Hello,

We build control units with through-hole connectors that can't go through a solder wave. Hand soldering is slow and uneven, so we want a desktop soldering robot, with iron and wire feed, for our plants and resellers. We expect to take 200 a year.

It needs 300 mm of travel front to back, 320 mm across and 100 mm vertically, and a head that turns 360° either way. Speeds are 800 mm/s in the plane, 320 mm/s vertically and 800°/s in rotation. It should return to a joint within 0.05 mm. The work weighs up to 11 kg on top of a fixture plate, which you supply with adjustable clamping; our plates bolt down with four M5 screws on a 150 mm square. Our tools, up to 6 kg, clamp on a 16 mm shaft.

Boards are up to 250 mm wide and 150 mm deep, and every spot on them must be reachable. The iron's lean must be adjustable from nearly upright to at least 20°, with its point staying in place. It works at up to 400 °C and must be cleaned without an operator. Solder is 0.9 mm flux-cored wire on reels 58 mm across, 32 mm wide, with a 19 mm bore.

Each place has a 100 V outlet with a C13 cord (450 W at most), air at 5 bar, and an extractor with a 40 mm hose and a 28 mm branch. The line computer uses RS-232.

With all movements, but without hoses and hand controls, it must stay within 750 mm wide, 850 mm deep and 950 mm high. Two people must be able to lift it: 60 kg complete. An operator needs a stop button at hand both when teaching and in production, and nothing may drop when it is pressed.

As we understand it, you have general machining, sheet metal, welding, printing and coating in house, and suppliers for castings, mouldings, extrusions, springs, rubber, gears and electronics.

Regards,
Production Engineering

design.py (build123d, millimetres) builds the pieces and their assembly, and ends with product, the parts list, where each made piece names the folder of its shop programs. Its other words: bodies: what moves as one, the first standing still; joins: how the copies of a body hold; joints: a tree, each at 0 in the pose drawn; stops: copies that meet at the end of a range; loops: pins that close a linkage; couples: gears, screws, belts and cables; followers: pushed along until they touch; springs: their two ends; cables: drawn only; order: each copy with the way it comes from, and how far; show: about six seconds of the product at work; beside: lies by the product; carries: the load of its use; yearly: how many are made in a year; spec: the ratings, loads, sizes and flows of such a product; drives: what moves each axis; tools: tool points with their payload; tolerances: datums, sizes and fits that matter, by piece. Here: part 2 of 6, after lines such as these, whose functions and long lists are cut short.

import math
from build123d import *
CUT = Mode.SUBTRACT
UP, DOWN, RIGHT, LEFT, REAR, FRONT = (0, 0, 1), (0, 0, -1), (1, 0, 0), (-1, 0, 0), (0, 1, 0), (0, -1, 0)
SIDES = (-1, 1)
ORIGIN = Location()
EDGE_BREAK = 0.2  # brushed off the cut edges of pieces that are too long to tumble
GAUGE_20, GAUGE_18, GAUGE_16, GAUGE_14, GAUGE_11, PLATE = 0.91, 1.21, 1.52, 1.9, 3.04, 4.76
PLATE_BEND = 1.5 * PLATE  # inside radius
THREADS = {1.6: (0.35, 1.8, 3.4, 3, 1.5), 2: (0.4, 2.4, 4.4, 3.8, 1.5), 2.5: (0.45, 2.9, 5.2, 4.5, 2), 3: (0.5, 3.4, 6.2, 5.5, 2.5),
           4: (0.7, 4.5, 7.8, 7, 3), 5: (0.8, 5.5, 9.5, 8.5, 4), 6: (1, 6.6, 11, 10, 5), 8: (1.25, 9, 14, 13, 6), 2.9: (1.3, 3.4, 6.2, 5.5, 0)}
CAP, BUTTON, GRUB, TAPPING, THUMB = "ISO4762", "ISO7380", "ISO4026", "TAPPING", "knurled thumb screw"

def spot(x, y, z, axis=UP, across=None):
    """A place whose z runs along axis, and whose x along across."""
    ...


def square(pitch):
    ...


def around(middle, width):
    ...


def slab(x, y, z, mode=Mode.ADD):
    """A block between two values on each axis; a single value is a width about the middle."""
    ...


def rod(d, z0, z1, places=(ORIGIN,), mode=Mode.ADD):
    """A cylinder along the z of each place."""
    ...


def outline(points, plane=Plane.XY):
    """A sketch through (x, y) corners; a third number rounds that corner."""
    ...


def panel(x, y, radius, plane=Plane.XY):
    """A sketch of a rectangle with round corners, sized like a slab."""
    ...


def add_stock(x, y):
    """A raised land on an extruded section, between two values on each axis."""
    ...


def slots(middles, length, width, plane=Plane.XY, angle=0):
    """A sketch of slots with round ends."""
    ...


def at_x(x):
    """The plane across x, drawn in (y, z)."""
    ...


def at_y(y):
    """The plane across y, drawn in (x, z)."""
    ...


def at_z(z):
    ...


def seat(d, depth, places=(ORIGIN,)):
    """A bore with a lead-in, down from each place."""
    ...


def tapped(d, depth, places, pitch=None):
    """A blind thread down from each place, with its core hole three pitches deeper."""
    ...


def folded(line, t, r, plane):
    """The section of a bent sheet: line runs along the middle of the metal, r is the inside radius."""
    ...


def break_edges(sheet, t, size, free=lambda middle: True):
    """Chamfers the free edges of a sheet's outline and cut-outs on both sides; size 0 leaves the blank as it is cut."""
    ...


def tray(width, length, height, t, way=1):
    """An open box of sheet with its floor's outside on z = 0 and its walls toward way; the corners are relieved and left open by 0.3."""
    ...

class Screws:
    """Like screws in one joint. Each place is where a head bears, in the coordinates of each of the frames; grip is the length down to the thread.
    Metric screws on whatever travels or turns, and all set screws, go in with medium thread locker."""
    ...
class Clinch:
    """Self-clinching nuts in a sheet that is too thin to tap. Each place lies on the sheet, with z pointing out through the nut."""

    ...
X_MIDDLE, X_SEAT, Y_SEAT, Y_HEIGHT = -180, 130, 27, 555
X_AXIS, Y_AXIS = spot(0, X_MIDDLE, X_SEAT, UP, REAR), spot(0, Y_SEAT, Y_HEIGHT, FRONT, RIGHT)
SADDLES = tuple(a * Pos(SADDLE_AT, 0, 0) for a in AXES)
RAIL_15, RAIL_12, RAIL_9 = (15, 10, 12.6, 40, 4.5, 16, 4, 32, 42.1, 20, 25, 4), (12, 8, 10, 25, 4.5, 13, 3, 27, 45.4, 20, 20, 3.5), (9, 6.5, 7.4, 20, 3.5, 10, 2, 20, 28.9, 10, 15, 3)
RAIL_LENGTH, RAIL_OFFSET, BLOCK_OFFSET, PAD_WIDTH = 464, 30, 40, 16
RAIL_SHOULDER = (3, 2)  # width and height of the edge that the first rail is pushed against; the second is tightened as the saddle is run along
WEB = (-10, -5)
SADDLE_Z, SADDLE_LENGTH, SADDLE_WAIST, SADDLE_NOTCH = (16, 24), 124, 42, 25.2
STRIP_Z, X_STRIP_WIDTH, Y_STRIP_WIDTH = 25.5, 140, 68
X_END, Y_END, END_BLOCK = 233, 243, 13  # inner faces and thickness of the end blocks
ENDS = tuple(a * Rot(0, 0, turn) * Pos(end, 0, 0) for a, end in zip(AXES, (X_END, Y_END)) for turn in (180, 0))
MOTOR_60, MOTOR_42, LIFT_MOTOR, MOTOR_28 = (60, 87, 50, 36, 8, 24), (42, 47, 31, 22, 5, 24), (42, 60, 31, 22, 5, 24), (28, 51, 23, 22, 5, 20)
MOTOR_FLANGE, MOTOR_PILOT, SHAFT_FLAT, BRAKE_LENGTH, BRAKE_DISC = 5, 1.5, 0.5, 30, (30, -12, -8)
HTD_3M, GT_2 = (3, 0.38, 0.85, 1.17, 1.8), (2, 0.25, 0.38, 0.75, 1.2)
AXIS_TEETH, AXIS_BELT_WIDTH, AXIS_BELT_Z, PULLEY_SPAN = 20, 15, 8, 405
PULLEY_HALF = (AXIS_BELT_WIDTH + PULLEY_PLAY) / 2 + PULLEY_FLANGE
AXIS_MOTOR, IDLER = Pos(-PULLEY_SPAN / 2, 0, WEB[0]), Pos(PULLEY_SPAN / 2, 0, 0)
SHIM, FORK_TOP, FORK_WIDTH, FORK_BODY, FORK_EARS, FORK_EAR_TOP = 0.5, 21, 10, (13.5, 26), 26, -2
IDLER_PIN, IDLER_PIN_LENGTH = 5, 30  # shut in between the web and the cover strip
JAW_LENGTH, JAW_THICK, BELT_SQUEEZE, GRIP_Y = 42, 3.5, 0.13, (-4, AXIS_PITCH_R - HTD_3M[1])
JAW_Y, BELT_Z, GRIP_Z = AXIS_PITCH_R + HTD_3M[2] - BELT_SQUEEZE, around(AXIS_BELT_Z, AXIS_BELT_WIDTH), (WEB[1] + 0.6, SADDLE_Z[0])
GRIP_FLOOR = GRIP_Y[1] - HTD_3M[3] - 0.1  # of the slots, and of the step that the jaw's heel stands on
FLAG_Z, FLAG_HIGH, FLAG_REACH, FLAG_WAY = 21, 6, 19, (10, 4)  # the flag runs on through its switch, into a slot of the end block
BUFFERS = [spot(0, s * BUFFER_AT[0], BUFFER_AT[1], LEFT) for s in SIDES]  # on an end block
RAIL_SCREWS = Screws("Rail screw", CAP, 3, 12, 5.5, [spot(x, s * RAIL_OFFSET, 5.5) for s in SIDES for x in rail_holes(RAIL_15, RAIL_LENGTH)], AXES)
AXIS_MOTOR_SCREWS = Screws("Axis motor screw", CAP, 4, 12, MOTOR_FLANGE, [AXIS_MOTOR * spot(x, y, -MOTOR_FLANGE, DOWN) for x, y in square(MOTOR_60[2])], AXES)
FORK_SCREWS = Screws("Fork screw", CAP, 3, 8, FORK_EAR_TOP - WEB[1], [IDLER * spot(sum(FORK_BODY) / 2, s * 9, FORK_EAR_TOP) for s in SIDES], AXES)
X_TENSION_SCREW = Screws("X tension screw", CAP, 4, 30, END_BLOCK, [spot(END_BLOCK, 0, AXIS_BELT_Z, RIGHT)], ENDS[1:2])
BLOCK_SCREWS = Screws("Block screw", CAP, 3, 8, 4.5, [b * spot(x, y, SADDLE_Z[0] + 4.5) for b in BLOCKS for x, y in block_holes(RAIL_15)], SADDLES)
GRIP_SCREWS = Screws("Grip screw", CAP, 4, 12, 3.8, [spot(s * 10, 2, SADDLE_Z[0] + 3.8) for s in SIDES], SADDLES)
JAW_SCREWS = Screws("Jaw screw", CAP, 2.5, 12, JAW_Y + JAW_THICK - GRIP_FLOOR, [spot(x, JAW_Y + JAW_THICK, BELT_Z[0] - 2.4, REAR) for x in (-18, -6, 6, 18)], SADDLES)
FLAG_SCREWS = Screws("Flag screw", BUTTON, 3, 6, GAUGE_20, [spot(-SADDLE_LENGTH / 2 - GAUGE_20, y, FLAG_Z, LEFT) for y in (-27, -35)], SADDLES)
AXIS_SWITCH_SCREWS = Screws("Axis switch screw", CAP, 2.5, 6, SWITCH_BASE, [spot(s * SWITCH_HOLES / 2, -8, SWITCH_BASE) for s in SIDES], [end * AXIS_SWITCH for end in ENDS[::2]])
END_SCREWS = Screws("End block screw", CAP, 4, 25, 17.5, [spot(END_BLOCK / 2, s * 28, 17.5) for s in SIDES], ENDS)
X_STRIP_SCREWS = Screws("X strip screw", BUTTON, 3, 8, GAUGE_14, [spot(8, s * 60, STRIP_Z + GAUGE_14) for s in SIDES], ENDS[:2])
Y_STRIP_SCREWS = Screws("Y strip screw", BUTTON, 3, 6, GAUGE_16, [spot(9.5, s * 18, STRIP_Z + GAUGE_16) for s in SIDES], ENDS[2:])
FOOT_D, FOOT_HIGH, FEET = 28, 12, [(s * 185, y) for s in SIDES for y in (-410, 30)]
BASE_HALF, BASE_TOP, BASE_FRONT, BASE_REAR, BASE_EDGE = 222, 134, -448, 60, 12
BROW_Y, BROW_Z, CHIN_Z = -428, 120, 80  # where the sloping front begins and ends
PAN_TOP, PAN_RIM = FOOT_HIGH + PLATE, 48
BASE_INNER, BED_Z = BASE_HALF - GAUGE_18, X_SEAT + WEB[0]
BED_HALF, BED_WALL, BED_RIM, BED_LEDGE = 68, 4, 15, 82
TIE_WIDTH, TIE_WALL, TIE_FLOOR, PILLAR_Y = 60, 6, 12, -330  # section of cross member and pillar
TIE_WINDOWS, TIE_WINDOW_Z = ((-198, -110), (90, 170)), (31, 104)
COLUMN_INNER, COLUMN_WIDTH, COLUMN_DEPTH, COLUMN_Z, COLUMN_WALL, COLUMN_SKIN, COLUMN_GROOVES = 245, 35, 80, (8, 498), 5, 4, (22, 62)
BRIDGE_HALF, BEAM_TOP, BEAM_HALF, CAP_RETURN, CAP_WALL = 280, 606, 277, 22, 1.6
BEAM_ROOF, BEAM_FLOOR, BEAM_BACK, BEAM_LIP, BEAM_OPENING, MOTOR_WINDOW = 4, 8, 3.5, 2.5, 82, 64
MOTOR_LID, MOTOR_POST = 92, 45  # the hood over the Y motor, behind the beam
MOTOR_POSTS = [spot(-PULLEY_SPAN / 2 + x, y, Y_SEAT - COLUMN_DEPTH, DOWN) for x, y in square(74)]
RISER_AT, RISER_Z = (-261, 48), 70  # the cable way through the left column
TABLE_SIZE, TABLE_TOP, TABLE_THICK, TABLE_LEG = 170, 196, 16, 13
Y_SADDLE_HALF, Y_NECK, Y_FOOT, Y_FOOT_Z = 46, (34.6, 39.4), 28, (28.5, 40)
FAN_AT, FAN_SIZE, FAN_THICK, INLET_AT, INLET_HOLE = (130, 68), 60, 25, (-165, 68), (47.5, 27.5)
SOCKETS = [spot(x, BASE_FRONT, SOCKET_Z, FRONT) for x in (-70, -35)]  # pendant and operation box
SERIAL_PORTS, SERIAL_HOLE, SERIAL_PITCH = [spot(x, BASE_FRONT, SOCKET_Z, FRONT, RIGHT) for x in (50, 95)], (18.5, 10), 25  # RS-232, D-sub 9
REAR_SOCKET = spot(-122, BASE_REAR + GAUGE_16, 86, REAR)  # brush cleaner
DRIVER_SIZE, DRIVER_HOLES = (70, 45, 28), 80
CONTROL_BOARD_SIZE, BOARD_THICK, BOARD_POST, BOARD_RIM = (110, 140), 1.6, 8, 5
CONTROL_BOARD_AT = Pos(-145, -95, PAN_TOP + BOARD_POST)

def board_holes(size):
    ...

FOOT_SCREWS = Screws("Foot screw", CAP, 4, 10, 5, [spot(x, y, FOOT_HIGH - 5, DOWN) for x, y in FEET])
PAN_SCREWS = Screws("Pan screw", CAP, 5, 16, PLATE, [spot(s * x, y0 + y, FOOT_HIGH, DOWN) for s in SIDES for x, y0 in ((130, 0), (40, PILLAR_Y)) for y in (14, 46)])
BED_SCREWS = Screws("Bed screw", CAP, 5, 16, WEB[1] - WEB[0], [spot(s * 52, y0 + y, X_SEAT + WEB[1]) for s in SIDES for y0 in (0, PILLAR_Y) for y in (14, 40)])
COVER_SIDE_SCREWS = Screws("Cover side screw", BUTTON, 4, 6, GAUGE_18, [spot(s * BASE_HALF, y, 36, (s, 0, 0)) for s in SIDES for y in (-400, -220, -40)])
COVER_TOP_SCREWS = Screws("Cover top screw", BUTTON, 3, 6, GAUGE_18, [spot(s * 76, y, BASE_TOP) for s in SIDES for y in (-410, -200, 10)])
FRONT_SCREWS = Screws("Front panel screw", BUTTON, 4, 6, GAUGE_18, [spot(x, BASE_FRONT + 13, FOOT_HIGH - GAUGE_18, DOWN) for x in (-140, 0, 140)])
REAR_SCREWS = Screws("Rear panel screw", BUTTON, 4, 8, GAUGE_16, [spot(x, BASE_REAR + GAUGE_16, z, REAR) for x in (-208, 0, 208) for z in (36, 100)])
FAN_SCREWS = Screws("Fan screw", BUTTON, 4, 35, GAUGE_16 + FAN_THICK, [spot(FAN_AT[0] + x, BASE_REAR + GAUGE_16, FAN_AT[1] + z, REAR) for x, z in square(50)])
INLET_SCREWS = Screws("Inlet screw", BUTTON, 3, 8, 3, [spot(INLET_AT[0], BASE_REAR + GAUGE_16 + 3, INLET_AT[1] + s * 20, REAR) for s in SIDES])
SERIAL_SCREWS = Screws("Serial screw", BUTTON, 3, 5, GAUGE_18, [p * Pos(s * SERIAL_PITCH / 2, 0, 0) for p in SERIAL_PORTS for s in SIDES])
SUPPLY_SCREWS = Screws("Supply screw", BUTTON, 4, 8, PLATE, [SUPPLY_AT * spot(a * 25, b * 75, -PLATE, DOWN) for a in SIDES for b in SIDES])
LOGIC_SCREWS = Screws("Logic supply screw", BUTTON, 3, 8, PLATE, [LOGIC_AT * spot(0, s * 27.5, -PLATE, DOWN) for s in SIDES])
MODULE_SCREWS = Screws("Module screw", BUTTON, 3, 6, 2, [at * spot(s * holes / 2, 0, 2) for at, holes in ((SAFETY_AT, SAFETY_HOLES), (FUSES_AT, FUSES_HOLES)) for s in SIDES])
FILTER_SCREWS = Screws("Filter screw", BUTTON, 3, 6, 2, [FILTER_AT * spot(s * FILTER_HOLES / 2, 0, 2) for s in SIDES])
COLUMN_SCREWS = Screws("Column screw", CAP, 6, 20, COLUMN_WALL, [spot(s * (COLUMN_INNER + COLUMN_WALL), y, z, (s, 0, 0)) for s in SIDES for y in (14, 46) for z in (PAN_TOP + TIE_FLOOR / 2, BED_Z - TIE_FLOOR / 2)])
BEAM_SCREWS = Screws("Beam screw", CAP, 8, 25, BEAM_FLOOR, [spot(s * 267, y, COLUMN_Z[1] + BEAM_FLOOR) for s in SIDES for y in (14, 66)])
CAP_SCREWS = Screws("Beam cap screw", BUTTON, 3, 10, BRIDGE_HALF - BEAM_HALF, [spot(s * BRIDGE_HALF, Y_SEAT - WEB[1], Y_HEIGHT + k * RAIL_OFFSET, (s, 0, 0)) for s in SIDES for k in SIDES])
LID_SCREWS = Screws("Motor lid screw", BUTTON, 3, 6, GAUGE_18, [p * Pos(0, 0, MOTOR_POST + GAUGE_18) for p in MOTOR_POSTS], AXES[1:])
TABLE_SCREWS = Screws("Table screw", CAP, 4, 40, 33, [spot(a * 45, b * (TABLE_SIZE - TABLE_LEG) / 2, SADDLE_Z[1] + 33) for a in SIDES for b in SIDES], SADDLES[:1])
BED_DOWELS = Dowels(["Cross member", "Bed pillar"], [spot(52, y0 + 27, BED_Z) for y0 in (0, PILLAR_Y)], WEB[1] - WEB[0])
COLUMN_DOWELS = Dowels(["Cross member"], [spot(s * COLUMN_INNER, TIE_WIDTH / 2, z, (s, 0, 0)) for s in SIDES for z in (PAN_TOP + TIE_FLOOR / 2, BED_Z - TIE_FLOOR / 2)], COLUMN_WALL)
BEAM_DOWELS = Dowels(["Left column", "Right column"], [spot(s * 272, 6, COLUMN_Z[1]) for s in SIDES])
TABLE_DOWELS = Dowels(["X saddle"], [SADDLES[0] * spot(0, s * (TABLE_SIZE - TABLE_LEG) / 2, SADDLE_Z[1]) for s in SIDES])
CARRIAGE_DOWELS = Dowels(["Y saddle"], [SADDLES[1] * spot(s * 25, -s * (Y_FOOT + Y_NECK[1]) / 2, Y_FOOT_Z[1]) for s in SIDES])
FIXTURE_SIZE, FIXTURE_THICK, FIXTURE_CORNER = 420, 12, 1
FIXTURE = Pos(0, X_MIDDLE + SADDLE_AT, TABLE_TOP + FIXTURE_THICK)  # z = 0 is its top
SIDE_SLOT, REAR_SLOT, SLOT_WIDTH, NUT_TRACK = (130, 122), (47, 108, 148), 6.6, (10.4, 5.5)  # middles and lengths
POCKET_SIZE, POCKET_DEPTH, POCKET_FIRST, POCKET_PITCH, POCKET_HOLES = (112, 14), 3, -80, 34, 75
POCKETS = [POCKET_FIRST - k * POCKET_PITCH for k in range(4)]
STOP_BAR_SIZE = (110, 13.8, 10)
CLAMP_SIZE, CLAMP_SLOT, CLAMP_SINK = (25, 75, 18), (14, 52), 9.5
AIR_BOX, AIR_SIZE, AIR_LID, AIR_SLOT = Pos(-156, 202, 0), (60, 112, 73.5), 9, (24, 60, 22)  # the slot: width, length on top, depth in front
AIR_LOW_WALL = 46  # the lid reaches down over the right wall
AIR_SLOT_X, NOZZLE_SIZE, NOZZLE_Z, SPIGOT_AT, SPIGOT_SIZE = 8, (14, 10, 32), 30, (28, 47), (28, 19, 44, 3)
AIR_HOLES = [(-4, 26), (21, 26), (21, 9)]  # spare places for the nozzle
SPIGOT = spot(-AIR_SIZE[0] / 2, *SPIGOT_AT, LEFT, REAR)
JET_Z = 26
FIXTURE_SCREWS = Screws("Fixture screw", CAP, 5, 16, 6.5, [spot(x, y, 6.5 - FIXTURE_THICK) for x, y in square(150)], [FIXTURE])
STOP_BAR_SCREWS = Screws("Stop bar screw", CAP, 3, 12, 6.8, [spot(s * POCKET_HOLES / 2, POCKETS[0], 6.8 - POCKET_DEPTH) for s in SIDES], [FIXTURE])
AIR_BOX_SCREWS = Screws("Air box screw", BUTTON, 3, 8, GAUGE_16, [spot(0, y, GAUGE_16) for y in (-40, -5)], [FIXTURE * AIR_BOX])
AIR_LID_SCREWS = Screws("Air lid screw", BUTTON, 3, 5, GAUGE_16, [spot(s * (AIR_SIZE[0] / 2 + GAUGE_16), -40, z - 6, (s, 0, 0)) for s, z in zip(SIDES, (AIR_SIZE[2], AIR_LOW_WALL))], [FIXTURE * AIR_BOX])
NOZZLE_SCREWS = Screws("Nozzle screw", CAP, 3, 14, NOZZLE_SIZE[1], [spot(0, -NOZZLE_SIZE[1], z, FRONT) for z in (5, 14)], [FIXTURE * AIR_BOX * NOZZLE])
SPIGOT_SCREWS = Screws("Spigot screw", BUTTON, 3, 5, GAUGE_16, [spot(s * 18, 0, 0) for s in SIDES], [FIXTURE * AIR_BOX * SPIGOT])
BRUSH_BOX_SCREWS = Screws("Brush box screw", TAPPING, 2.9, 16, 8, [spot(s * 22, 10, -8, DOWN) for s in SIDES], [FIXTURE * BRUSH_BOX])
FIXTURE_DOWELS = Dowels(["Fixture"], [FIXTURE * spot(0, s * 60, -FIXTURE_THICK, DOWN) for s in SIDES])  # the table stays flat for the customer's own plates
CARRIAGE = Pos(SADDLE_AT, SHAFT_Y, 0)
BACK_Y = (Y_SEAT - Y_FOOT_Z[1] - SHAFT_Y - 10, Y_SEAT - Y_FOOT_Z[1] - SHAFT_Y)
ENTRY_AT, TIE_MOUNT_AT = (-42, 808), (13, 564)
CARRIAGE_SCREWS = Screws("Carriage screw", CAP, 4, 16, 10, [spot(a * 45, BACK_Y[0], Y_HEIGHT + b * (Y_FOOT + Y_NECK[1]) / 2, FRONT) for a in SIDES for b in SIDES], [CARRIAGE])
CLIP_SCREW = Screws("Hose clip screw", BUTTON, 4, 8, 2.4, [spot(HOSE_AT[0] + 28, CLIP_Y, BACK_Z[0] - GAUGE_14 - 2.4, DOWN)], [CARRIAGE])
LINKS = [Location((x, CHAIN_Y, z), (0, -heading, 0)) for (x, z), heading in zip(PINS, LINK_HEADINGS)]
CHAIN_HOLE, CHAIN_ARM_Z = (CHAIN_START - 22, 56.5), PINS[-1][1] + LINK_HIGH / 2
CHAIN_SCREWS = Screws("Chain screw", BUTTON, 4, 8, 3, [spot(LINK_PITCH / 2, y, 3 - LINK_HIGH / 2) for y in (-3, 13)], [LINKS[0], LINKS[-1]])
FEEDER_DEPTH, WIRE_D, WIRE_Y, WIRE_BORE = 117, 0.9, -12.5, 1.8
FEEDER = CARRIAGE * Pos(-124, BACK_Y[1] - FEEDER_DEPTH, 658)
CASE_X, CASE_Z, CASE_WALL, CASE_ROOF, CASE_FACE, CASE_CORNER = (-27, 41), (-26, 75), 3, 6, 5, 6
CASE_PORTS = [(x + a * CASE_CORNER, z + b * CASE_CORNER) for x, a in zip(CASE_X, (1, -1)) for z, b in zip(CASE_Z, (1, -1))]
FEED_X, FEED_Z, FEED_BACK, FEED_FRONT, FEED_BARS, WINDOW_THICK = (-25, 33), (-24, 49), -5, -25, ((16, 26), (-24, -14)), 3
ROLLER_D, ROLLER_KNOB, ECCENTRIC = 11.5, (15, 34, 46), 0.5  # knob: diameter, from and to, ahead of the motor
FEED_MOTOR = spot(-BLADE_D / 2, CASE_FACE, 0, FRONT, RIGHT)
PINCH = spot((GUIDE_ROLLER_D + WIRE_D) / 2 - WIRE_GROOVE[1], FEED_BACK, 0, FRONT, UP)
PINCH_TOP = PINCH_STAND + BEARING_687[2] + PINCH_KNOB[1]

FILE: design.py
MICROSWITCH, LEVER_HINGE, LEVER_LIFT = (12.8, 6.5, 5.8, 6.5), (-5.4, 5.3), 12.5  # length, height, thickness, hole pitch; it trips 1.33 in, and the cone presses it 1.6
JAM_SWITCH, JAM_TAB = spot(20, WIRE_Y + MICROSWITCH[2] / 2, -58.2, FRONT, UP), ((15, 24), (-66, -50))
SENSOR_X, SENSOR_Z, SENSOR_DEPTH = (-22, 10), (30, 50), 17
PLUG_X, PLUG_Y, PLUG_TOP = (-19, 21), (8, 24), 131
PLUG_HOLE, PLUG_PITCH, PLUG_FLANGE, PLUG_SHROUD = (25, 12), 33, 2, 11  # the socket's cut-out and screws, and its heights over the roof
FEEDER_GLAND = spot(26, 31, CASE_Z[1])
PLUG_MIDDLE = Pos(sum(PLUG_X) / 2, sum(PLUG_Y) / 2, CASE_Z[1])
REEL_AT, REEL_D, REEL_Y, REEL_BORE, REEL_DISC, REEL_ARM_Y, REEL_ARM_Z = (-4, 160), 58, (-30, 2), 19, (31, 9), 38, (141, 177)
REEL = spot(REEL_AT[0], REEL_ARM_Y, REEL_AT[1], FRONT)  # z = 0 is the front of the reel's arm
REEL_ARM_LEG, REEL_ARM_FOOT = 6, (14, 31)
REEL_CORE, REEL_FLANGE, REEL_WOUND = 30, 2, 38
REEL_SEAT = tuple(REEL_ARM_Y - y for y in REEL_Y[::-1])
FEED_TOGGLE, SENSOR_PLUG, HEAD_LEAD, JAM_LEAD = spot(19, 0, 62, FRONT), spot(-10, 0, 57, FRONT, RIGHT), spot(8, 24, CASE_Z[0], DOWN), (24, 16)

FACE_SCREWS = Screws("Feeder face screw", CAP, 3, 10, 1.8, [spot(x, CASE_FACE - 1.8, z, FRONT) for x, z in CASE_PORTS], [FEEDER])
CASE_SCREWS = Screws("Feeder case screw", BUTTON, 3, 12, PLATE, [spot(x, FEEDER_DEPTH + PLATE, z, REAR) for x, z in CASE_PORTS], [FEEDER])
FEEDER_ARM_SCREWS = Screws("Feeder arm screw", BUTTON, 4, 12, PLATE, [spot(x, FEEDER_DEPTH + PLATE, z, REAR) for x in (70, 84) for z in (0, 60)], [FEEDER])
FEED_MOTOR_SCREWS = Screws("Feed motor screw", CAP, 2.5, 5, 2.3, [FEED_MOTOR * spot(x, y, 2.3) for x, y in square(MOTOR_28[2])], [FEEDER])
FEED_BLOCK_SCREWS = Screws("Feed block screw", CAP, 3, 25, 21, [spot(x, -21, sum(bar) / 2, FRONT) for x in (-14, 21) for bar in FEED_BARS], [FEEDER])
WINDOW_SCREWS = Screws("Window screw", THUMB, 3, 8, WINDOW_THICK, [spot(0, FEED_FRONT - WINDOW_THICK, sum(bar) / 2, FRONT) for bar in FEED_BARS], [FEEDER])
WINDOW_SIDE_SCREW = Screws("Window side screw", THUMB, 3, 6, WINDOW_THICK, [spot(FEED_X[0], -13, 18.5, LEFT)], [FEEDER])
FEED_TOP_SCREW = Screws("Feed block top screw", CAP, 3, 6, 1.8, [spot(23, -1.8, 43, FRONT)], [FEEDER])
ROLLER_SCREW = Screws("Roller screw", GRUB, 3, 3, 0, [spot(MOTOR_28[4] / 2 - SHAFT_FLAT + 3, 0, 12.5, RIGHT)], [FEEDER * FEED_MOTOR * Rot(0, 0, 180)])
PINCH_SCREW = Screws("Pinch screw", CAP, 3, 20, PINCH_TOP, [spot(ECCENTRIC, 0, PINCH_TOP)], [FEEDER * PINCH])
JAM_SWITCH_SCREWS = Screws("Jam switch screw", CAP, 1.6, 8, MICROSWITCH[2], [JAM_SWITCH * spot(s * MICROSWITCH[3] / 2, 0, MICROSWITCH[2]) for s in SIDES], [FEEDER])
SENSOR_SCREWS = Screws("Sensor screw", CAP, 2.5, 20, 15.5, [spot(x, FEED_BACK - 15.5, z, FRONT) for x in (-12, 6) for z in (34, 45)], [FEEDER])
PLUG_SCREWS = Screws("Feeder plug screw", BUTTON, 3, 8, PLUG_FLANGE, [PLUG_MIDDLE * spot(s * PLUG_PITCH / 2, 0, PLUG_FLANGE) for s in SIDES], [FEEDER])
REEL_ARM_SCREWS = Screws("Reel arm screw", BUTTON, 4, 12, PLATE, [spot(x, REEL_ARM_Y + sum(REEL_ARM_FOOT) / 2, CASE_Z[1] + PLATE) for x in (-10, 24)], [FEEDER])
SPINDLE_SCREW = Screws("Reel spindle screw", CAP, 6, 14, PLATE, [REEL * spot(0, 0, -PLATE, DOWN)], [FEEDER])

# ---------------------------------------------------------------- sizes: column controller and hand units
# The controller's coordinates lie in its wall next to the column: x to the rear, y down, z outward.

CONTROLLER_SIZE, CONTROLLER_GAP = (130, 424, GAUGE_16 + 40), 5
CONTROLLER = spot(-BRIDGE_HALF - CONTROLLER_GAP, CONTROLLER_SIZE[0] / 2, 389, LEFT, REAR)
CONTROLLER_FRONT, CONTROLLER_POSTS = -CONTROLLER_SIZE[0] / 2, [(a * 50, b * 195) for a in SIDES for b in SIDES]
METER_HOLE, ROCKER_HOLE = (24, 11), (19.2, 13)
METERS = [spot(CONTROLLER_FRONT, y, 22, LEFT, UP) for y in (-138, -106, -87, -62)]
HEAT_TOGGLE, ROCKER = spot(CONTROLLER_FRONT, -37, 14, LEFT), spot(CONTROLLER_FRONT, -4, 21, LEFT, REAR)
HEATER_BOARD_SIZE, HEATER_BOARD_AT = (76, 110), Pos(14, -115, GAUGE_16 + BOARD_POST)
HEATER_PLUGS = {"base": (-19, 48), "relay": (-2, 48), "feed driver": (15, 48), "valve 1": (31, 32), "valve 2": (31, 21), "limit": (31, 10), "switch": (-31, 30), "feeder": (31, -22), "thermocouple": (18, -47), "toggle": (0, -48),
                **{f"setter {k + 1}": (-31, -32 + 16 * k) for k in range(4)}}
RELAY_AT, RELAY_SIZE, RELAY_HOLES = Pos(15, 0, GAUGE_16), (60, 45, 23), 47.6
LIMIT_AT, LIMIT_SIZE, LIMIT_HOLES = Pos(15, 35, GAUGE_16), (36, 22, 25), 44
VALVES_AT, VALVE_BASE, VALVE_SIZE = Pos(5, 150, GAUGE_16), (66, 48, 10), (18, 16)
VALVE_PORTS = {name: (spot(x, -VALVE_BASE[1] / 2, VALVE_BASE[2] / 2, FRONT), d) for name, x, d in (("down", -26, 4), ("up", -16, 4), ("supply", 0, 6), ("jet", 16, 4))}
AIR_UNIONS, CONTROLLER_WAY = [spot(-CONTROLLER_FRONT, y, 22, RIGHT) for y in (100, 118)], (-25, -35)
CAP_WAY = (-8, -190)  # the cable way through the beam's cap
DRIVERS = [Pos(150, y, PAN_TOP) for y in (-370, -290, -210, -130)] + [CONTROLLER * Pos(5, 70, GAUGE_16)]
PENDANT, PENDANT_HIGH, PENDANT_SEAM, PENDANT_WALL, PENDANT_EDGE = Pos(-372, -260, 0), 44, 20, 2.5, 6
PENDANT_OUTLINE = [(-76, 155, 20), (80, 152, 20), (76, 20, 12), (46, 17, 16), (36, -154, 40), (-80, -150, 30), (-75, -55, 60), (-85, -27, 40), (-77, 0, 60)]
SCREEN_AT, SCREEN_SIZE, KEYPAD_X, KEYPAD_Y, KEY_FIRST, KEY_PITCH = (3, 86), (95, 72), (-48, 32), (-142, 33), (-36, 22), (14.5, 13.4)
SCREEN_Z, STOP_PAD = 32, (28, 48, 3)  # the pad stiffens the shell round the stop button
PENDANT_STOP, PENDANT_GLAND = spot(-29, -120, PENDANT_HIGH), spot(-72, -145, PENDANT_SEAM, (-1, -1, 0))
ROUND_KEY = (2, -130)
PENDANT_BOARD_SIZE, PENDANT_BOARD_AT = (84, 120), Pos(-14, -30, 30)
PENDANT_PLUGS = {"base": (-18, -48), "stop": (2, -48), "keypad": (-12, 46), "screen": (20, 46)}
BOX, BOX_SIZE = Location((-284, -308, 0), (0, 0, -6)), (64, 101, 52)
BOX_STOP, BOX_START, BOX_GLAND = spot(0, -19, BOX_SIZE[2]), spot(0, 30, BOX_SIZE[2]), spot(0, -BOX_SIZE[1] / 2, 24, FRONT)
BUTTON_HOLE, LEGEND = 16, (40, 0.5)

CONTROLLER_SCREWS = Screws("Controller screw", CAP, 4, 14, GAUGE_16 + CONTROLLER_GAP, [spot(x, y, GAUGE_16) for x in (-49, -1) for y in (-49, 184)], [CONTROLLER])
CONTROLLER_LID_SCREWS = Screws("Controller lid screw", BUTTON, 3, 6, GAUGE_18, [spot(x, y, CONTROLLER_SIZE[2] + GAUGE_18) for x, y in CONTROLLER_POSTS], [CONTROLLER])
DRIVER_SCREWS = Screws("Driver screw", BUTTON, 3, 6, 2, [spot(s * DRIVER_HOLES / 2, 0, 2) for s in SIDES], DRIVERS)
RELAY_SCREWS = Screws("Heater relay screw", BUTTON, 4, 8, 3, [RELAY_AT * spot(s * RELAY_HOLES / 2, 0, 3) for s in SIDES], [CONTROLLER])
LIMIT_SCREWS = Screws("Limit relay screw", BUTTON, 3, 6, 2, [LIMIT_AT * spot(s * LIMIT_HOLES / 2, 0, 2) for s in SIDES], [CONTROLLER])
VALVE_SCREWS = Screws("Valve screw", CAP, 3, 14, VALVE_BASE[2], [VALVES_AT * spot(s * 24, 0, VALVE_BASE[2]) for s in SIDES], [CONTROLLER])
CONTROL_BOARD_SCREWS = Screws("Control board screw", BUTTON, 3, 6, BOARD_THICK, [spot(x, y, BOARD_THICK) for x, y in board_holes(CONTROL_BOARD_SIZE)], [CONTROL_BOARD_AT])
HEATER_BOARD_SCREWS = Screws("Heater board screw", BUTTON, 3, 6, BOARD_THICK, [spot(x, y, BOARD_THICK) for x, y in board_holes(HEATER_BOARD_SIZE)], [CONTROLLER * HEATER_BOARD_AT])
PENDANT_BOARD_SCREWS = Screws("Pendant board screw", TAPPING, 2.9, 9.5, BOARD_THICK, [PENDANT_BOARD_AT * spot(x, y, 0, DOWN) for x, y in board_holes(PENDANT_BOARD_SIZE)], [PENDANT])
SCREEN_SCREWS = Screws("Screen screw", TAPPING, 2.9, 9.5, 1.5, [spot(SCREEN_AT[0] + a * 54, SCREEN_AT[1] + b * 34, SCREEN_Z, DOWN) for a in SIDES for b in SIDES], [PENDANT])
PENDANT_SCREWS = Screws("Pendant screw", TAPPING, 2.9, 13, 4, [spot(x, y, PENDANT_SEAM - 4, DOWN) for x, y in ((-62, 141), (66, 139), (-66, 25), (62, 34), (-67, -105), (14, -130))], [PENDANT])
BOX_SCREWS = Screws("Box screw", BUTTON, 3, 5, GAUGE_16, [spot(s * BOX_SIZE[0] / 2, y, 12, (s, 0, 0)) for s in SIDES for y in (-30, 30)], [BOX])

# ---------------------------------------------------------------- sizes: earth points, clinch nuts and cable bushes

TERMINAL_THICK = 0.8
REAR_EARTH, PAN_EARTH = spot(-122, BASE_REAR, 44, FRONT, LEFT), spot(-70, -40, PAN_TOP, UP, REAR)
CONTROLLER_EARTH, FEEDER_EARTH = CONTROLLER * spot(-50, 36, GAUGE_16, UP, FRONT), FEEDER * spot(22, FEEDER_DEPTH, 30, FRONT, UP)
EARTH_POINTS = [PAN_EARTH, CONTROLLER_EARTH, REAR_EARTH, FEEDER_EARTH]
EARTH_SCREWS = Screws("Earth screw", BUTTON, 4, 6, TERMINAL_THICK, [spot(0, 0, TERMINAL_THICK)], EARTH_POINTS)
BOX_EARTH_SCREW = Screws("Box earth screw", BUTTON, 4, 10, GAUGE_16 + TERMINAL_THICK, [spot(20, -BOX_SIZE[1] / 2, 32, FRONT)], [BOX])
BOX_EARTH = BOX * Pos(0, GAUGE_16, 0) * spot(*BOX_EARTH_SCREW.places[0].position, REAR, (-1, 0, 1))  # the screen of the box's cable ends here

POST_STUD, CONTROLLER_STUDS = 6, [*CONTROLLER_POSTS, *(tuple((HEATER_BOARD_AT * Pos(x, y, 0)).position)[:2] for x, y in board_holes(HEATER_BOARD_SIZE))]
INLET_NUTS = Clinch("Rear panel", 3, GAUGE_16, INLET_SCREWS.behind(GAUGE_16))
EARTH_NUT = Clinch("Rear panel", 4, GAUGE_16, EARTH_SCREWS.behind(GAUGE_16, 2))
AIR_BOX_NUTS = Clinch("Air box", 3, GAUGE_16, AIR_LID_SCREWS.behind(GAUGE_16) + NOZZLE_SCREWS.behind(GAUGE_16))  # the hardened kind, for stainless sheet
BOX_NUTS = Clinch("Box floor", 3, GAUGE_16, BOX_SCREWS.behind(GAUGE_16))
MODULE_NUTS = Clinch("Controller case", 3, GAUGE_16, DRIVER_SCREWS.behind(GAUGE_16) + VALVE_SCREWS.behind(GAUGE_16) + LIMIT_SCREWS.behind(GAUGE_16)
                     + [CONTROLLER * spot(x, y, 0, DOWN) for x, y in CONTROLLER_STUDS])
RELAY_NUTS = Clinch("Controller case", 4, GAUGE_16, RELAY_SCREWS.behind(GAUGE_16) + EARTH_SCREWS.behind(GAUGE_16, 1))
CHAIN_NUTS = Clinch("Chain arm", 4, GAUGE_11, CHAIN_SCREWS.behind(GAUGE_11))
CLIP_NUT = Clinch("Hose arm", 4, GAUGE_14, CLIP_SCREW.behind(GAUGE_14))

# Snap bushes: hole, wall, and for each copy the piece that it catches behind and the place of its flange
BUSHES = {
    "Web bush": (10, WEB[1] - WEB[0], {"X bed": X_AXIS * Pos(-X_END + 10, -51, WEB[1]), "Beam": Y_AXIS * Pos(-Y_END - 23, 0, WEB[1])}),
    "Column bush": (24, COLUMN_WALL, {"Left column": spot(-COLUMN_INNER, TIE_WIDTH / 2, RISER_Z, RIGHT)}),
    "Controller bush": (18, GAUGE_16 + CONTROLLER_GAP + COLUMN_SKIN, {"Left column": CONTROLLER * Pos(*CONTROLLER_WAY, GAUGE_16)}),
    "Cap bush": (24, GAUGE_16 + CONTROLLER_GAP + BRIDGE_HALF - BEAM_HALF, {"Left beam cap": CONTROLLER * Pos(*CAP_WAY, GAUGE_16)}),
    "Riser bush": (18, BEAM_FLOOR, {"Beam": spot(*RISER_AT, COLUMN_Z[1], DOWN)}),
    "Roof bush": (32, BEAM_ROOF, {"Beam": Pos(*CHAIN_HOLE, BEAM_TOP)}),
    "Lift bush": (18, BACK_Y[1] - BACK_Y[0], {"Back plate": CARRIAGE * spot(ENTRY_AT[0], BACK_Y[1], ENTRY_AT[1], REAR)}),
    "Feeder bush": (8, CASE_WALL, {"Feeder case": FEEDER * spot(*JAM_LEAD, CASE_Z[0], DOWN)}),
}


def bush_holes(piece, frame=ORIGIN):
    for hole, wall, places in BUSHES.values():
        if piece in places:
            rod(hole, -wall, 0, [frame.inverse() * places[piece]], CUT)


# ---------------------------------------------------------------- pieces: base

def make_base_pan():
    side, floor = BASE_INNER - PLATE / 2, FOOT_HIGH + PLATE / 2
    with BuildPart() as pan:
        extrude(folded([(-side, PAN_RIM), (-side, floor), (side, floor), (side, PAN_RIM)], PLATE, PLATE_BEND, at_y(BASE_FRONT + 4)), -BASE_FRONT - 8, dir=REAR)
        slab(2 * (BASE_INNER - PLATE - PLATE_BEND), (-4, BASE_REAR), (FOOT_HIGH, PAN_TOP))  # under the cross member
        extrude(slots([(x, -180) for x in range(-48, 49, 12)], 90, 5, at_z(FOOT_HIGH), 90), PLATE, mode=CUT)  # air intake
        PAN_SCREWS.clear()
        SUPPLY_SCREWS.clear()
        LOGIC_SCREWS.clear()
        for screws in (FOOT_SCREWS, COVER_SIDE_SCREWS, FRONT_SCREWS, FILTER_SCREWS, MODULE_SCREWS):
            screws.tap(PLATE)
        rod(EARTH_SCREWS.d, -PLATE, 0, [PAN_EARTH], CUT)
        rod(3, -PLATE, 0, [d * Pos(s * DRIVER_HOLES / 2, 0, 0) for d in DRIVERS[:4] for s in SIDES], CUT)
        rod(3, -PLATE, 0, [CONTROL_BOARD_AT * Pos(x, y, -BOARD_POST) for x, y in board_holes(CONTROL_BOARD_SIZE)], CUT)
    return pan.part


def side_cover(side, edge):
    top, wall = BASE_TOP - GAUGE_18 / 2, BASE_HALF - GAUGE_18 / 2
    with BuildPart() as cover:
        section = folded([(side * (BED_HALF + 0.3), top), (side * wall, top), (side * wall, FOOT_HIGH)], GAUGE_18, BASE_EDGE - GAUGE_18, at_y(BROW_Y))
        extrude(section, BASE_REAR - BROW_Y, dir=REAR)
        extrude(outline([(BROW_Y, FOOT_HIGH), (BROW_Y, BROW_Z), (BASE_FRONT, CHIN_Z), (BASE_FRONT, FOOT_HIGH)], at_x(side * BASE_INNER)), GAUGE_18, dir=(side, 0, 0))
        slab((side * BASE_INNER, side * BASE_HALF), (-0.5, BASE_REAR), (0, BED_Z + 0.5), CUT)  # the cross member passes
        COVER_SIDE_SCREWS.clear()
        COVER_TOP_SCREWS.clear()
        rod(4.5, -GAUGE_18, 0, [Pos(side * x, -8, BASE_TOP) for x in (126, 200)], CUT)  # for accessories
        break_edges(cover, GAUGE_18, edge)
    return cover.part


def make_left_cover(edge=EDGE_BREAK):
    return side_cover(-1, edge)


def make_right_cover(edge=EDGE_BREAK):
    return side_cover(1, edge)


def make_front_panel(edge=EDGE_BREAK):
    h, half = GAUGE_18 / 2, BASE_INNER - 0.3
    line = [(BASE_FRONT + 23, FOOT_HIGH - h), (BASE_FRONT + h, FOOT_HIGH - h), (BASE_FRONT + h, CHIN_Z), (BROW_Y + h, BROW_Z), (BROW_Y + h, BASE_TOP - 1.5)]
    with BuildPart() as front:
        extrude(folded(line, GAUGE_18, GAUGE_18, at_x(-half)), 2 * half, dir=RIGHT)
        extrude(panel(2 * half, (-20, BASE_TOP - 1.5), BASE_EDGE - 1.5, at_y(BASE_FRONT)), 40, dir=REAR, mode=Mode.INTERSECT)
        FRONT_SCREWS.clear()
        rod(10.2, -GAUGE_18, 0, SOCKETS, CUT)
        for port in SERIAL_PORTS:
            extrude(panel(*SERIAL_HOLE, 2, Plane(port)), -GAUGE_18, mode=CUT)
        SERIAL_SCREWS.clear()
        break_edges(front, GAUGE_18, edge)
    return front.part


def make_rear_panel(edge=EDGE_BREAK):
    half, top, notch = BASE_HALF - 1, BASE_TOP - 0.5, BED_LEDGE + 0.5
    with BuildPart() as rear:
        extrude(outline([(-half, FOOT_HIGH, 2), (half, FOOT_HIGH, 2), (half, top, BASE_EDGE), (notch, top, 1), (notch, BED_Z - 0.5, 1),
                         (-notch, BED_Z - 0.5, 1), (-notch, top, 1), (-half, top, BASE_EDGE)], at_y(BASE_REAR)), GAUGE_16, dir=REAR)
        extrude(slots([(FAN_AT[0], FAN_AT[1] + z) for z in range(-21, 22, 7)], 40, 4, at_y(BASE_REAR)), GAUGE_16, dir=REAR, mode=CUT)
        extrude(panel(*map(around, INLET_AT, INLET_HOLE), 1, at_y(BASE_REAR)), GAUGE_16, dir=REAR, mode=CUT)  # IEC 60320 C14 inlet with fuse and switch
        rod(10.2, -GAUGE_16, 0, [REAR_SOCKET], CUT)
        REAR_SCREWS.clear()
        FAN_SCREWS.clear()
        INLET_NUTS.holes()
        EARTH_NUT.holes()
        break_edges(rear, GAUGE_16, edge)
    return rear.part


def tie_section(stock=0):
    """The box section of cross member and pillar, in (y, z), with machining stock under the bed."""
    with BuildSketch() as section:
        add(outline([(0, PAN_TOP, 1), (TIE_WIDTH, PAN_TOP, 1), (TIE_WIDTH, BED_Z, 5), (0, BED_Z, 5)]))
        add(panel((TIE_WALL, TIE_WIDTH - TIE_WALL), (PAN_TOP + TIE_FLOOR, BED_Z - TIE_FLOOR), 3), mode=CUT)
        add_stock((5, TIE_WIDTH - 5), (BED_Z - 1, BED_Z + stock))
    return section.sketch

def make_cross_member(edge=EDGE_BREAK):
    with BuildPart() as member:
        extrude(at_x(-COLUMN_INNER) * tie_section(), 2 * COLUMN_INNER, dir=RIGHT)
        for x in TIE_WINDOWS:
            extrude(panel(x, TIE_WINDOW_Z, 8.5, at_y(0)), TIE_WIDTH, dir=REAR, mode=CUT)
        if edge:
            chamfer([e for end in member.faces().filter_by(Axis.X).group_by(SortBy.AREA)[-1] for e in end.outer_wire().edges()], edge)
        PAN_SCREWS.tap(TIE_FLOOR)
        BED_SCREWS.tap(TIE_FLOOR)
        REAR_SCREWS.tap(TIE_WALL)
        COLUMN_SCREWS.tap()
        COLUMN_DOWELS.seats()
        BED_DOWELS.seats()
        rod(5.5, -2, 0, [spot(x, y, PAN_TOP, DOWN) for x, y in FEET] + [X_AXIS * p * Pos(0, 0, WEB[0] - FORK_EAR_TOP) for p in FORK_SCREWS.places], CUT)  # room for the screws' tips
    return member.part


def make_bed_pillar():
    with BuildPart() as pillar:
        extrude(at_x(-BED_HALF) * tie_section(), 2 * BED_HALF, dir=RIGHT)
        PAN_SCREWS.tap(TIE_FLOOR, Pos(0, PILLAR_Y, 0))
        BED_SCREWS.tap(TIE_FLOOR, Pos(0, PILLAR_Y, 0))
        BED_DOWELS.seats(Pos(0, PILLAR_Y, 0))
    return pillar.part


# ---------------------------------------------------------------- pieces: belt axes

def rail_pads(stock):
    """The top of the web from +y to -y, with the two rail seats, the first rail's shoulder and their machining stock."""
    near, far, edge, (wide, high) = RAIL_OFFSET - PAD_WIDTH / 2, RAIL_OFFSET + PAD_WIDTH / 2, RAIL_OFFSET + RAIL_15[0] / 2, RAIL_SHOULDER
    return [(far, WEB[1]), (far, stock), (near, stock), (near, WEB[1]), (-near, WEB[1]), (-near, stock), (stock - edge, stock), (stock - edge, high), (-edge - wide, high), (-edge - wide, WEB[1])]


def axis_holes(end):
    """What the web of either axis takes: rails, motor, idler fork and end blocks."""
    RAIL_SCREWS.tap(-WEB[0])
    rod(MOTOR_60[3] + 0.1, 0, 5, [AXIS_MOTOR], CUT)
    AXIS_MOTOR_SCREWS.tap(-WEB[0])
    FORK_SCREWS.tap(WEB[1] - WEB[0])
    rod(END_SCREWS.d, WEB[0], 0, [Pos(s * (end + p.position.X), p.position.Y, 0) for s in SIDES for p in END_SCREWS.places], CUT)


def bed_section(stock=0):
    ledge, inner = BASE_TOP - GAUGE_18 - X_SEAT, BED_HALF - BED_WALL
    half = [(BED_HALF, WEB[0], 1), (BED_HALF, ledge - 4, 1), (BED_LEDGE, ledge - 4, 1), (BED_LEDGE, ledge, 1), (BED_HALF, ledge), (BED_HALF, BED_RIM, 1), (inner, BED_RIM, 1), (inner, WEB[1], 1)]
    with BuildSketch() as section:
        add(outline(half + rail_pads(stock) + [(-p[0], *p[1:]) for p in half[::-1]]))
        add_stock((1 - BED_HALF, BED_HALF - 1), (WEB[0] - stock, WEB[0] + 1))
    return section.sketch


def make_x_bed(edge=EDGE_BREAK):
    with BuildPart() as bed:
        extrude(at_x(-X_END - END_BLOCK) * bed_section(), 2 * (X_END + END_BLOCK), dir=RIGHT)
        if edge:
            chamfer(bed.faces().filter_by(Axis.X).edges(), edge)
        for s in SIDES:
            slab((s * (X_END - 1), s * (X_END + END_BLOCK)), (-PAD_WIDTH, -RAIL_OFFSET - PAD_WIDTH), (0, RAIL_SHOULDER[1]), CUT)  # the shoulder stops at the end blocks
        axis_holes(X_END)
        BED_DOWELS.holes(X_AXIS, WEB[1] - WEB[0])
        BED_SCREWS.clear(frame=X_AXIS)
        COVER_TOP_SCREWS.tap(4, X_AXIS)
        bush_holes("X bed", X_AXIS)
    return bed.part


def beam_section(stock=0):
    top, bottom, back = BEAM_TOP - Y_HEIGHT, COLUMN_Z[1] - Y_HEIGHT, Y_SEAT - COLUMN_DEPTH
    roof, floor, lip, gap = top - BEAM_ROOF, bottom + BEAM_FLOOR, Y_SEAT - BEAM_LIP, BEAM_OPENING / 2
    with BuildSketch() as section:
        add(outline([(top, back, 2), (top, Y_SEAT, 2), (gap, Y_SEAT), (gap, lip), (roof, lip), (roof, WEB[1], 1), *rail_pads(stock),
                     (floor, WEB[1], 1), (floor, lip), (-gap, lip), (-gap, Y_SEAT), (bottom, Y_SEAT, 2), (bottom, back, 2)]))
        add(panel((floor, roof), (back + BEAM_BACK, WEB[0]), 2), mode=CUT)  # chamber for motor and cables
        add_stock((bottom - stock, bottom + 1), (back + 2, Y_SEAT - 2))
    return section.sketch


def make_beam():
    back, world = Y_SEAT - COLUMN_DEPTH, Y_AXIS.inverse()
    with BuildPart() as beam:
        extrude(at_x(-BEAM_HALF) * beam_section(), 2 * BEAM_HALF, dir=RIGHT)
        axis_holes(Y_END)
        extrude(panel(around(-PULLEY_SPAN / 2, MOTOR_WINDOW), MOTOR_WINDOW, 5, at_z(back)), BEAM_BACK, mode=CUT)
        rod(LID_SCREWS.d, -BEAM_BACK, 0, MOTOR_POSTS, CUT)
        BEAM_DOWELS.holes(Y_AXIS, BEAM_FLOOR)
        BEAM_SCREWS.clear(frame=Y_AXIS)
        rod(THREADS[8][2], 0, -BEAM_ROOF, [world * Pos(p.position.X, p.position.Y, BEAM_TOP) for p in BEAM_SCREWS.places], CUT)  # for the driver, under the caps
        CAP_SCREWS.tap(frame=Y_AXIS)
        rod(4, -BEAM_ROOF - 3, -3, [world * LINKS[0] * p for p in CHAIN_SCREWS.places], CUT)
        bush_holes("Beam", Y_AXIS)
    return beam.part


def beam_cap(side):
    front, rear, top = -0.2, COLUMN_DEPTH + 0.2, BEAM_TOP + 0.2
    with BuildPart() as cap:
        section = outline([(front - CAP_WALL, COLUMN_Z[1]), (rear + CAP_WALL, COLUMN_Z[1]), (rear + CAP_WALL, top + CAP_WALL, 3), (front - CAP_WALL, top + CAP_WALL, 3)], at_x(side * BRIDGE_HALF))
        extrude(section, CAP_RETURN, dir=(-side, 0, 0))
        fillet(cap.faces().sort_by(Axis((0, 0, 0), (side, 0, 0)))[-1].edges().filter_by_position(Axis.Z, COLUMN_Z[1] + 1, top + 9), 2)
        slab((side * BEAM_HALF, 0), (front, rear), (COLUMN_Z[1], top), CUT)
        CAP_SCREWS.clear()
        if side < 0:
            bush_holes("Left beam cap")
    return cap.part


def make_left_beam_cap():
    return beam_cap(-1)


def make_right_beam_cap():
    return beam_cap(1)


def make_motor_lid():
    """z = 0 is the outside of its floor."""
    with BuildPart() as lid:
        tray(MOTOR_LID, MOTOR_LID, MOTOR_POST + GAUGE_18 - 0.3, GAUGE_18)
        rod(THREADS[LID_SCREWS.d][1], 0, GAUGE_18, [Pos(p.position.X + PULLEY_SPAN / 2, p.position.Y, 0) for p in MOTOR_POSTS], CUT)
    return lid.part


def column_section(side):
    """The column in (x, y), with two screw ports and the grooves of its inner face."""
    inner, outer = side * COLUMN_INNER, side * (COLUMN_INNER + COLUMN_WIDTH)
    near, far, port = inner + side * COLUMN_WALL, outer - side * COLUMN_SKIN, side * 260
    grooves = [(inner + side * deep, y + dy) for y in COLUMN_GROOVES[::-1] for deep, dy in ((0, 0.8), (1, 0.8), (1, -0.8), (0, -0.8))]
    with BuildSketch() as section:
        add(outline([(inner, 0, 7), (outer, 0, 3), (outer, COLUMN_DEPTH, 3), (inner, COLUMN_DEPTH, 7), *grooves]))
        add(outline([(near, COLUMN_WALL, 3), (port, COLUMN_WALL, 3), (port, 21, 4), (far, 21, 2), (far, COLUMN_DEPTH - 21, 2), (port, COLUMN_DEPTH - 21, 4),
                     (port, COLUMN_DEPTH - COLUMN_WALL, 3), (near, COLUMN_DEPTH - COLUMN_WALL, 3)]), mode=CUT)
    return section.sketch


def column(side, edge):
    with BuildPart() as post:
        extrude(at_z(COLUMN_Z[0]) * column_section(side), COLUMN_Z[1] - COLUMN_Z[0], dir=UP)
        if edge:
            chamfer(post.faces().filter_by(Axis.Z).edges(), edge)
        COLUMN_SCREWS.clear(COLUMN_WIDTH)
        COLUMN_DOWELS.holes(through=COLUMN_WALL)
        BEAM_SCREWS.tap()
        BEAM_DOWELS.seats()
        if side < 0:
            bush_holes("Left column")
            CONTROLLER_SCREWS.tap(frame=ORIGIN)
    return post.part


def make_left_column(edge=EDGE_BREAK):
    return column(-1, edge)


def make_right_column(edge=EDGE_BREAK):
    return column(1, edge)


def end_block(width, strip_screws):
    with BuildPart() as block:
        slab((0, END_BLOCK), width, (0, STRIP_Z))
        END_SCREWS.clear(STRIP_Z)
        X_TENSION_SCREW.clear()
        strip_screws.tap()
        AXIS_SWITCH_SCREWS.tap(frame=ENDS[2])
        extrude(slots([(0, 0)], 2 * FLAG_WAY[0], FLAG_WAY[1], at_z(STRIP_Z)), FLAG_Z - FLAG_HIGH / 2 - 1 - STRIP_Z, mode=CUT)
        tapped(3, 5, BUFFERS)
    return block.part


def make_x_end_block():
    return end_block(2 * (BED_HALF - BED_WALL) - 0.4, X_STRIP_SCREWS)


def make_y_end_block():
    return end_block(Y_STRIP_WIDTH - 1, Y_STRIP_SCREWS)


def strip(half, width, t, screws, axis, edge):
    with BuildPart() as sheet:
        extrude(panel(2 * half, width, 2, at_z(STRIP_Z)), t)
        rod(THREADS[3][1], -t, 0, [axis.inverse() * f * p for f in screws.frames for p in screws.places], CUT)
        break_edges(sheet, t, edge)
    return sheet.part


def make_x_strip(edge=EDGE_BREAK):
    return strip(X_END + END_BLOCK + 1, X_STRIP_WIDTH, GAUGE_14, X_STRIP_SCREWS, X_AXIS, edge)


def make_y_strip(edge=EDGE_BREAK):
    return strip(BRIDGE_HALF - CAP_RETURN + 1, Y_STRIP_WIDTH, GAUGE_16, Y_STRIP_SCREWS, Y_AXIS, edge)


def saddle_cuts():
    """Notches that pass over the pulleys, and the holes for the belt's grip and the flag."""
    for s in SIDES:
        extrude(panel((s * SADDLE_WAIST / 2, s * SADDLE_LENGTH), SADDLE_NOTCH, 5, at_z(SADDLE_Z[0])), SADDLE_Z[1] - SADDLE_Z[0], mode=CUT)
    GRIP_SCREWS.clear(5)
    FLAG_SCREWS.tap()


def make_x_saddle():
    with BuildPart() as saddle:
        slab(SADDLE_LENGTH, TABLE_SIZE, SADDLE_Z)
        saddle_cuts()
        BLOCK_SCREWS.clear(4)
        TABLE_SCREWS.tap(SADDLE_Z[1] - SADDLE_Z[0])
        TABLE_DOWELS.seats(SADDLES[0], SADDLE_Z[1] - SADDLE_Z[0])
    return saddle.part


def y_saddle_section(stock=0):
    """Two necks reach through the beam's slots and spread into feet for the carriage. The feet and the blocks' seat have machining stock."""
    ledge, under, top = SADDLE_Z[0] + BLOCK_SCREWS.grip, SADDLE_Z[0] - stock, Y_FOOT_Z[1] + stock
    half = [(Y_SADDLE_HALF, under), (Y_SADDLE_HALF, ledge), (Y_NECK[1], ledge), (Y_NECK[1], top), (Y_FOOT, top), (Y_FOOT, Y_FOOT_Z[0], 0.5),
            (Y_NECK[0], Y_FOOT_Z[0], 0.5), (Y_NECK[0], SADDLE_Z[1], 0.5)]
    return outline(half + [(-p[0], *p[1:]) for p in half[::-1]])


def make_y_saddle():
    with BuildPart() as saddle:
        extrude(at_x(-SADDLE_LENGTH / 2) * y_saddle_section(), SADDLE_LENGTH, dir=RIGHT)
        saddle_cuts()
        BLOCK_SCREWS.clear()
        rod(THREADS[3][2], 0, 3.5, [p for p in BLOCK_SCREWS.places if abs(p.position.Y) < RAIL_OFFSET], CUT)
        CARRIAGE_SCREWS.tap(frame=SADDLES[1])
        CARRIAGE_DOWELS.seats(SADDLES[1])
    return saddle.part


def make_belt_jaw():
    """Screwed down on its heel beside the belt, it squeezes the belt's back and holds its teeth in the grip."""
    with BuildPart() as jaw:
        slab(JAW_LENGTH, (JAW_Y, JAW_Y + JAW_THICK), (GRIP_Z[0], BELT_Z[1]))
        slab(JAW_LENGTH, (GRIP_FLOOR, JAW_Y), (GRIP_Z[0], BELT_Z[0] - 0.2))
        JAW_SCREWS.clear()
    return jaw.part


def make_belt_grip():
    """Takes fourteen teeth of the HTD 3M belt, wedged in slots narrower than their roots."""
    pitch, *_, wide = HTD_3M
    with BuildPart() as grip:
        slab(JAW_LENGTH + pitch - wide + 0.1, (GRIP_Y[0], GRIP_FLOOR), GRIP_Z)
        with BuildSketch(at_y(GRIP_FLOOR)):
            with Locations((0, BELT_Z[0])), GridLocations(pitch, 0, JAW_LENGTH // pitch + 1, 1):
                Rectangle(pitch - wide + 0.1, GRIP_Z[1] - BELT_Z[0], align=(Align.CENTER, Align.MIN))
        extrude(amount=GRIP_Y[1] - GRIP_FLOOR, dir=REAR)
        JAW_SCREWS.tap(GRIP_FLOOR - GRIP_Y[0])
        GRIP_SCREWS.tap()
    return grip.part


def make_idler_fork():
    throat = (AXIS_BELT_Z - PULLEY_HALF - SHIM, AXIS_BELT_Z + PULLEY_HALF + SHIM)
    with BuildPart() as fork:
        slab((-FORK_WIDTH / 2, FORK_BODY[1]), FORK_WIDTH, (WEB[1], FORK_TOP))
        ears = [(FORK_BODY[0] - 3.5, FORK_WIDTH / 2), (FORK_BODY[0], FORK_WIDTH / 2, 3.4), (FORK_BODY[0], FORK_EARS / 2), (FORK_BODY[1], FORK_EARS / 2)]
        extrude(outline(ears + [(p[0], -p[1], *p[2:]) for p in ears[::-1]], at_z(WEB[1])), FORK_EAR_TOP - WEB[1], dir=UP)
        extrude(panel((-10, FORK_BODY[0]), throat, 3.5, at_y(-FORK_WIDTH / 2)), FORK_WIDTH, dir=REAR, mode=CUT)
        seat(IDLER_PIN, FORK_TOP - WEB[1], [Pos(0, 0, FORK_TOP)])
        extrude(slots([(sum(FORK_BODY) / 2, p.position.Y) for p in FORK_SCREWS.places], 7, 3.6, at_z(WEB[1])), FORK_EAR_TOP - WEB[1], mode=CUT)
        rod(4, *FORK_BODY, [spot(0, 0, AXIS_BELT_Z, RIGHT)], CUT)  # tension screw
    return fork.part


def make_home_flag():
    foot = -SADDLE_LENGTH / 2 - GAUGE_20 / 2
    with BuildPart() as flag:
        extrude(folded([(foot, -39), (foot, 0), (-SADDLE_LENGTH / 2 - FLAG_REACH, 0)], GAUGE_20, GAUGE_20, at_z(FLAG_Z - FLAG_HIGH / 2)), FLAG_HIGH, dir=UP)
        FLAG_SCREWS.clear()
    return flag.part


def table_section(stock=0):
    """With machining stock on the top and under the legs."""
    half, top, under, foot = TABLE_SIZE / 2, TABLE_TOP - X_SEAT, TABLE_TOP - X_SEAT - TABLE_THICK, SADDLE_Z[1] - stock
    side = [(half, top, 1), (half, foot), (half - TABLE_LEG, foot), (half - TABLE_LEG, under, 3)]
    with BuildSketch() as section:
        add(outline(side + [(-p[0], *p[1:]) for p in side[::-1]]))
        add_stock((1 - half, half - 1), (top - 1, top + stock))
    return section.sketch


def make_table():
    with BuildPart() as table:
        extrude(at_x(-TABLE_SIZE / 2) * table_section(), TABLE_SIZE, dir=RIGHT)
        TABLE_SCREWS.clear(10)
        TABLE_DOWELS.holes(SADDLES[0])
        FIXTURE_SCREWS.tap(frame=SADDLES[0])
        FIXTURE_DOWELS.holes(SADDLES[0])
    return table.part


# ---------------------------------------------------------------- pieces: fixture and cleaners

def make_fixture():
    with BuildPart() as plate:
        extrude(panel(FIXTURE_SIZE, FIXTURE_SIZE, FIXTURE_CORNER), -FIXTURE_THICK)
        for width, depth in ((SLOT_WIDTH, FIXTURE_THICK), NUT_TRACK):
            more = (width - SLOT_WIDTH) * 1.5
            extrude(slots([(s * SIDE_SLOT[0], 0) for s in SIDES], SIDE_SLOT[1] + more, width, at_z(-FIXTURE_THICK)), depth, mode=CUT)
            extrude(slots([(s * REAR_SLOT[0], REAR_SLOT[1]) for s in SIDES], REAR_SLOT[2] + more, width, at_z(-FIXTURE_THICK), 90), depth, mode=CUT)
        for y in POCKETS:
            extrude(panel(POCKET_SIZE[0], around(y, POCKET_SIZE[1]), 3.3), -POCKET_DEPTH, mode=CUT)
        tapped(3, 6, [Pos(s * POCKET_HOLES / 2, y, -POCKET_DEPTH) for y in POCKETS for s in SIDES])
        FIXTURE_SCREWS.clear(6)
        FIXTURE_DOWELS.seats(FIXTURE)
        AIR_BOX_SCREWS.tap(frame=FIXTURE)
        BRUSH_BOX_SCREWS.clear(5, FIXTURE)
    return plate.part


def make_stop_bar():
    with BuildPart() as bar:
        extrude(panel(*STOP_BAR_SIZE[:2], 2.5, at_z(0)), STOP_BAR_SIZE[2])
        STOP_BAR_SCREWS.clear(4, FIXTURE * Pos(0, POCKETS[0], -POCKET_DEPTH))
    return bar.part


def make_clamp_block():
    with BuildPart() as clamp:
        slab(*CLAMP_SIZE[:2], (0, CLAMP_SIZE[2]))
        extrude(slots([(0, 0)], CLAMP_SLOT[1], CLAMP_SLOT[0], at_z(CLAMP_SIZE[2]), 90), -CLAMP_SINK, mode=CUT)
        extrude(slots([(0, 0)], CLAMP_SLOT[1] - CLAMP_SLOT[0] + SLOT_WIDTH, SLOT_WIDTH, at_z(0), 90), CLAMP_SIZE[2], mode=CUT)
    return clamp.part


def make_air_box():
    width, length, height = AIR_SIZE
    with BuildPart() as box:
        tray(width, length, height, GAUGE_16)
        slab((width / 2 - GAUGE_16, width / 2), length, (AIR_LOW_WALL, height), CUT)
        extrude(panel(around(AIR_SLOT_X, AIR_SLOT[0]), around(height, 2 * AIR_SLOT[2]), 3, at_y(-length / 2)), GAUGE_16, dir=REAR, mode=CUT)
        rod(SPIGOT_SIZE[0] + 0.4, -GAUGE_16, 0, [SPIGOT], CUT)
        SPIGOT_SCREWS.clear(frame=FIXTURE * AIR_BOX)
        AIR_BOX_NUTS.holes(FIXTURE * AIR_BOX)
        rod(3.2, -GAUGE_16, 0, [spot(x, -length / 2, z, FRONT) for x, z in AIR_HOLES], CUT)
        AIR_BOX_SCREWS.clear()
    return box.part


def make_air_box_lid():
    """z = 0 is the lid's top. The tip dips through its slot."""
    width, length = AIR_SIZE[0] + 2 * GAUGE_16, AIR_SIZE[1] + 2 * GAUGE_16 + 0.4
    with BuildPart() as lid:
        tray(width, length, AIR_LID + 3, GAUGE_16, -1)
        slab((width / 2 - GAUGE_16, width / 2), length - 2 * GAUGE_16 - 0.6, (-AIR_LID, AIR_LOW_WALL - AIR_SIZE[2] - 15))
        extrude(slots([(AIR_SLOT_X, -length / 2)], 2 * AIR_SLOT[1], AIR_SLOT[0], at_z(0), 90), -AIR_LID - 3, mode=CUT)
        AIR_LID_SCREWS.clear(frame=FIXTURE * AIR_BOX * Pos(0, 0, AIR_SIZE[2] + GAUGE_16 + 1))
    return lid.part


def make_air_nozzle():
    port = spot(0, -NOZZLE_SIZE[1], JET_Z, FRONT)
    with BuildPart() as nozzle:
        slab(NOZZLE_SIZE[0], (-NOZZLE_SIZE[1], 0), (0, NOZZLE_SIZE[2]))
        NOZZLE_SCREWS.clear()
        tapped(5, 4.5, [port])  # M5 air port
        rod(1.5, -NOZZLE_SIZE[1], 0, [port], CUT)
    return nozzle.part
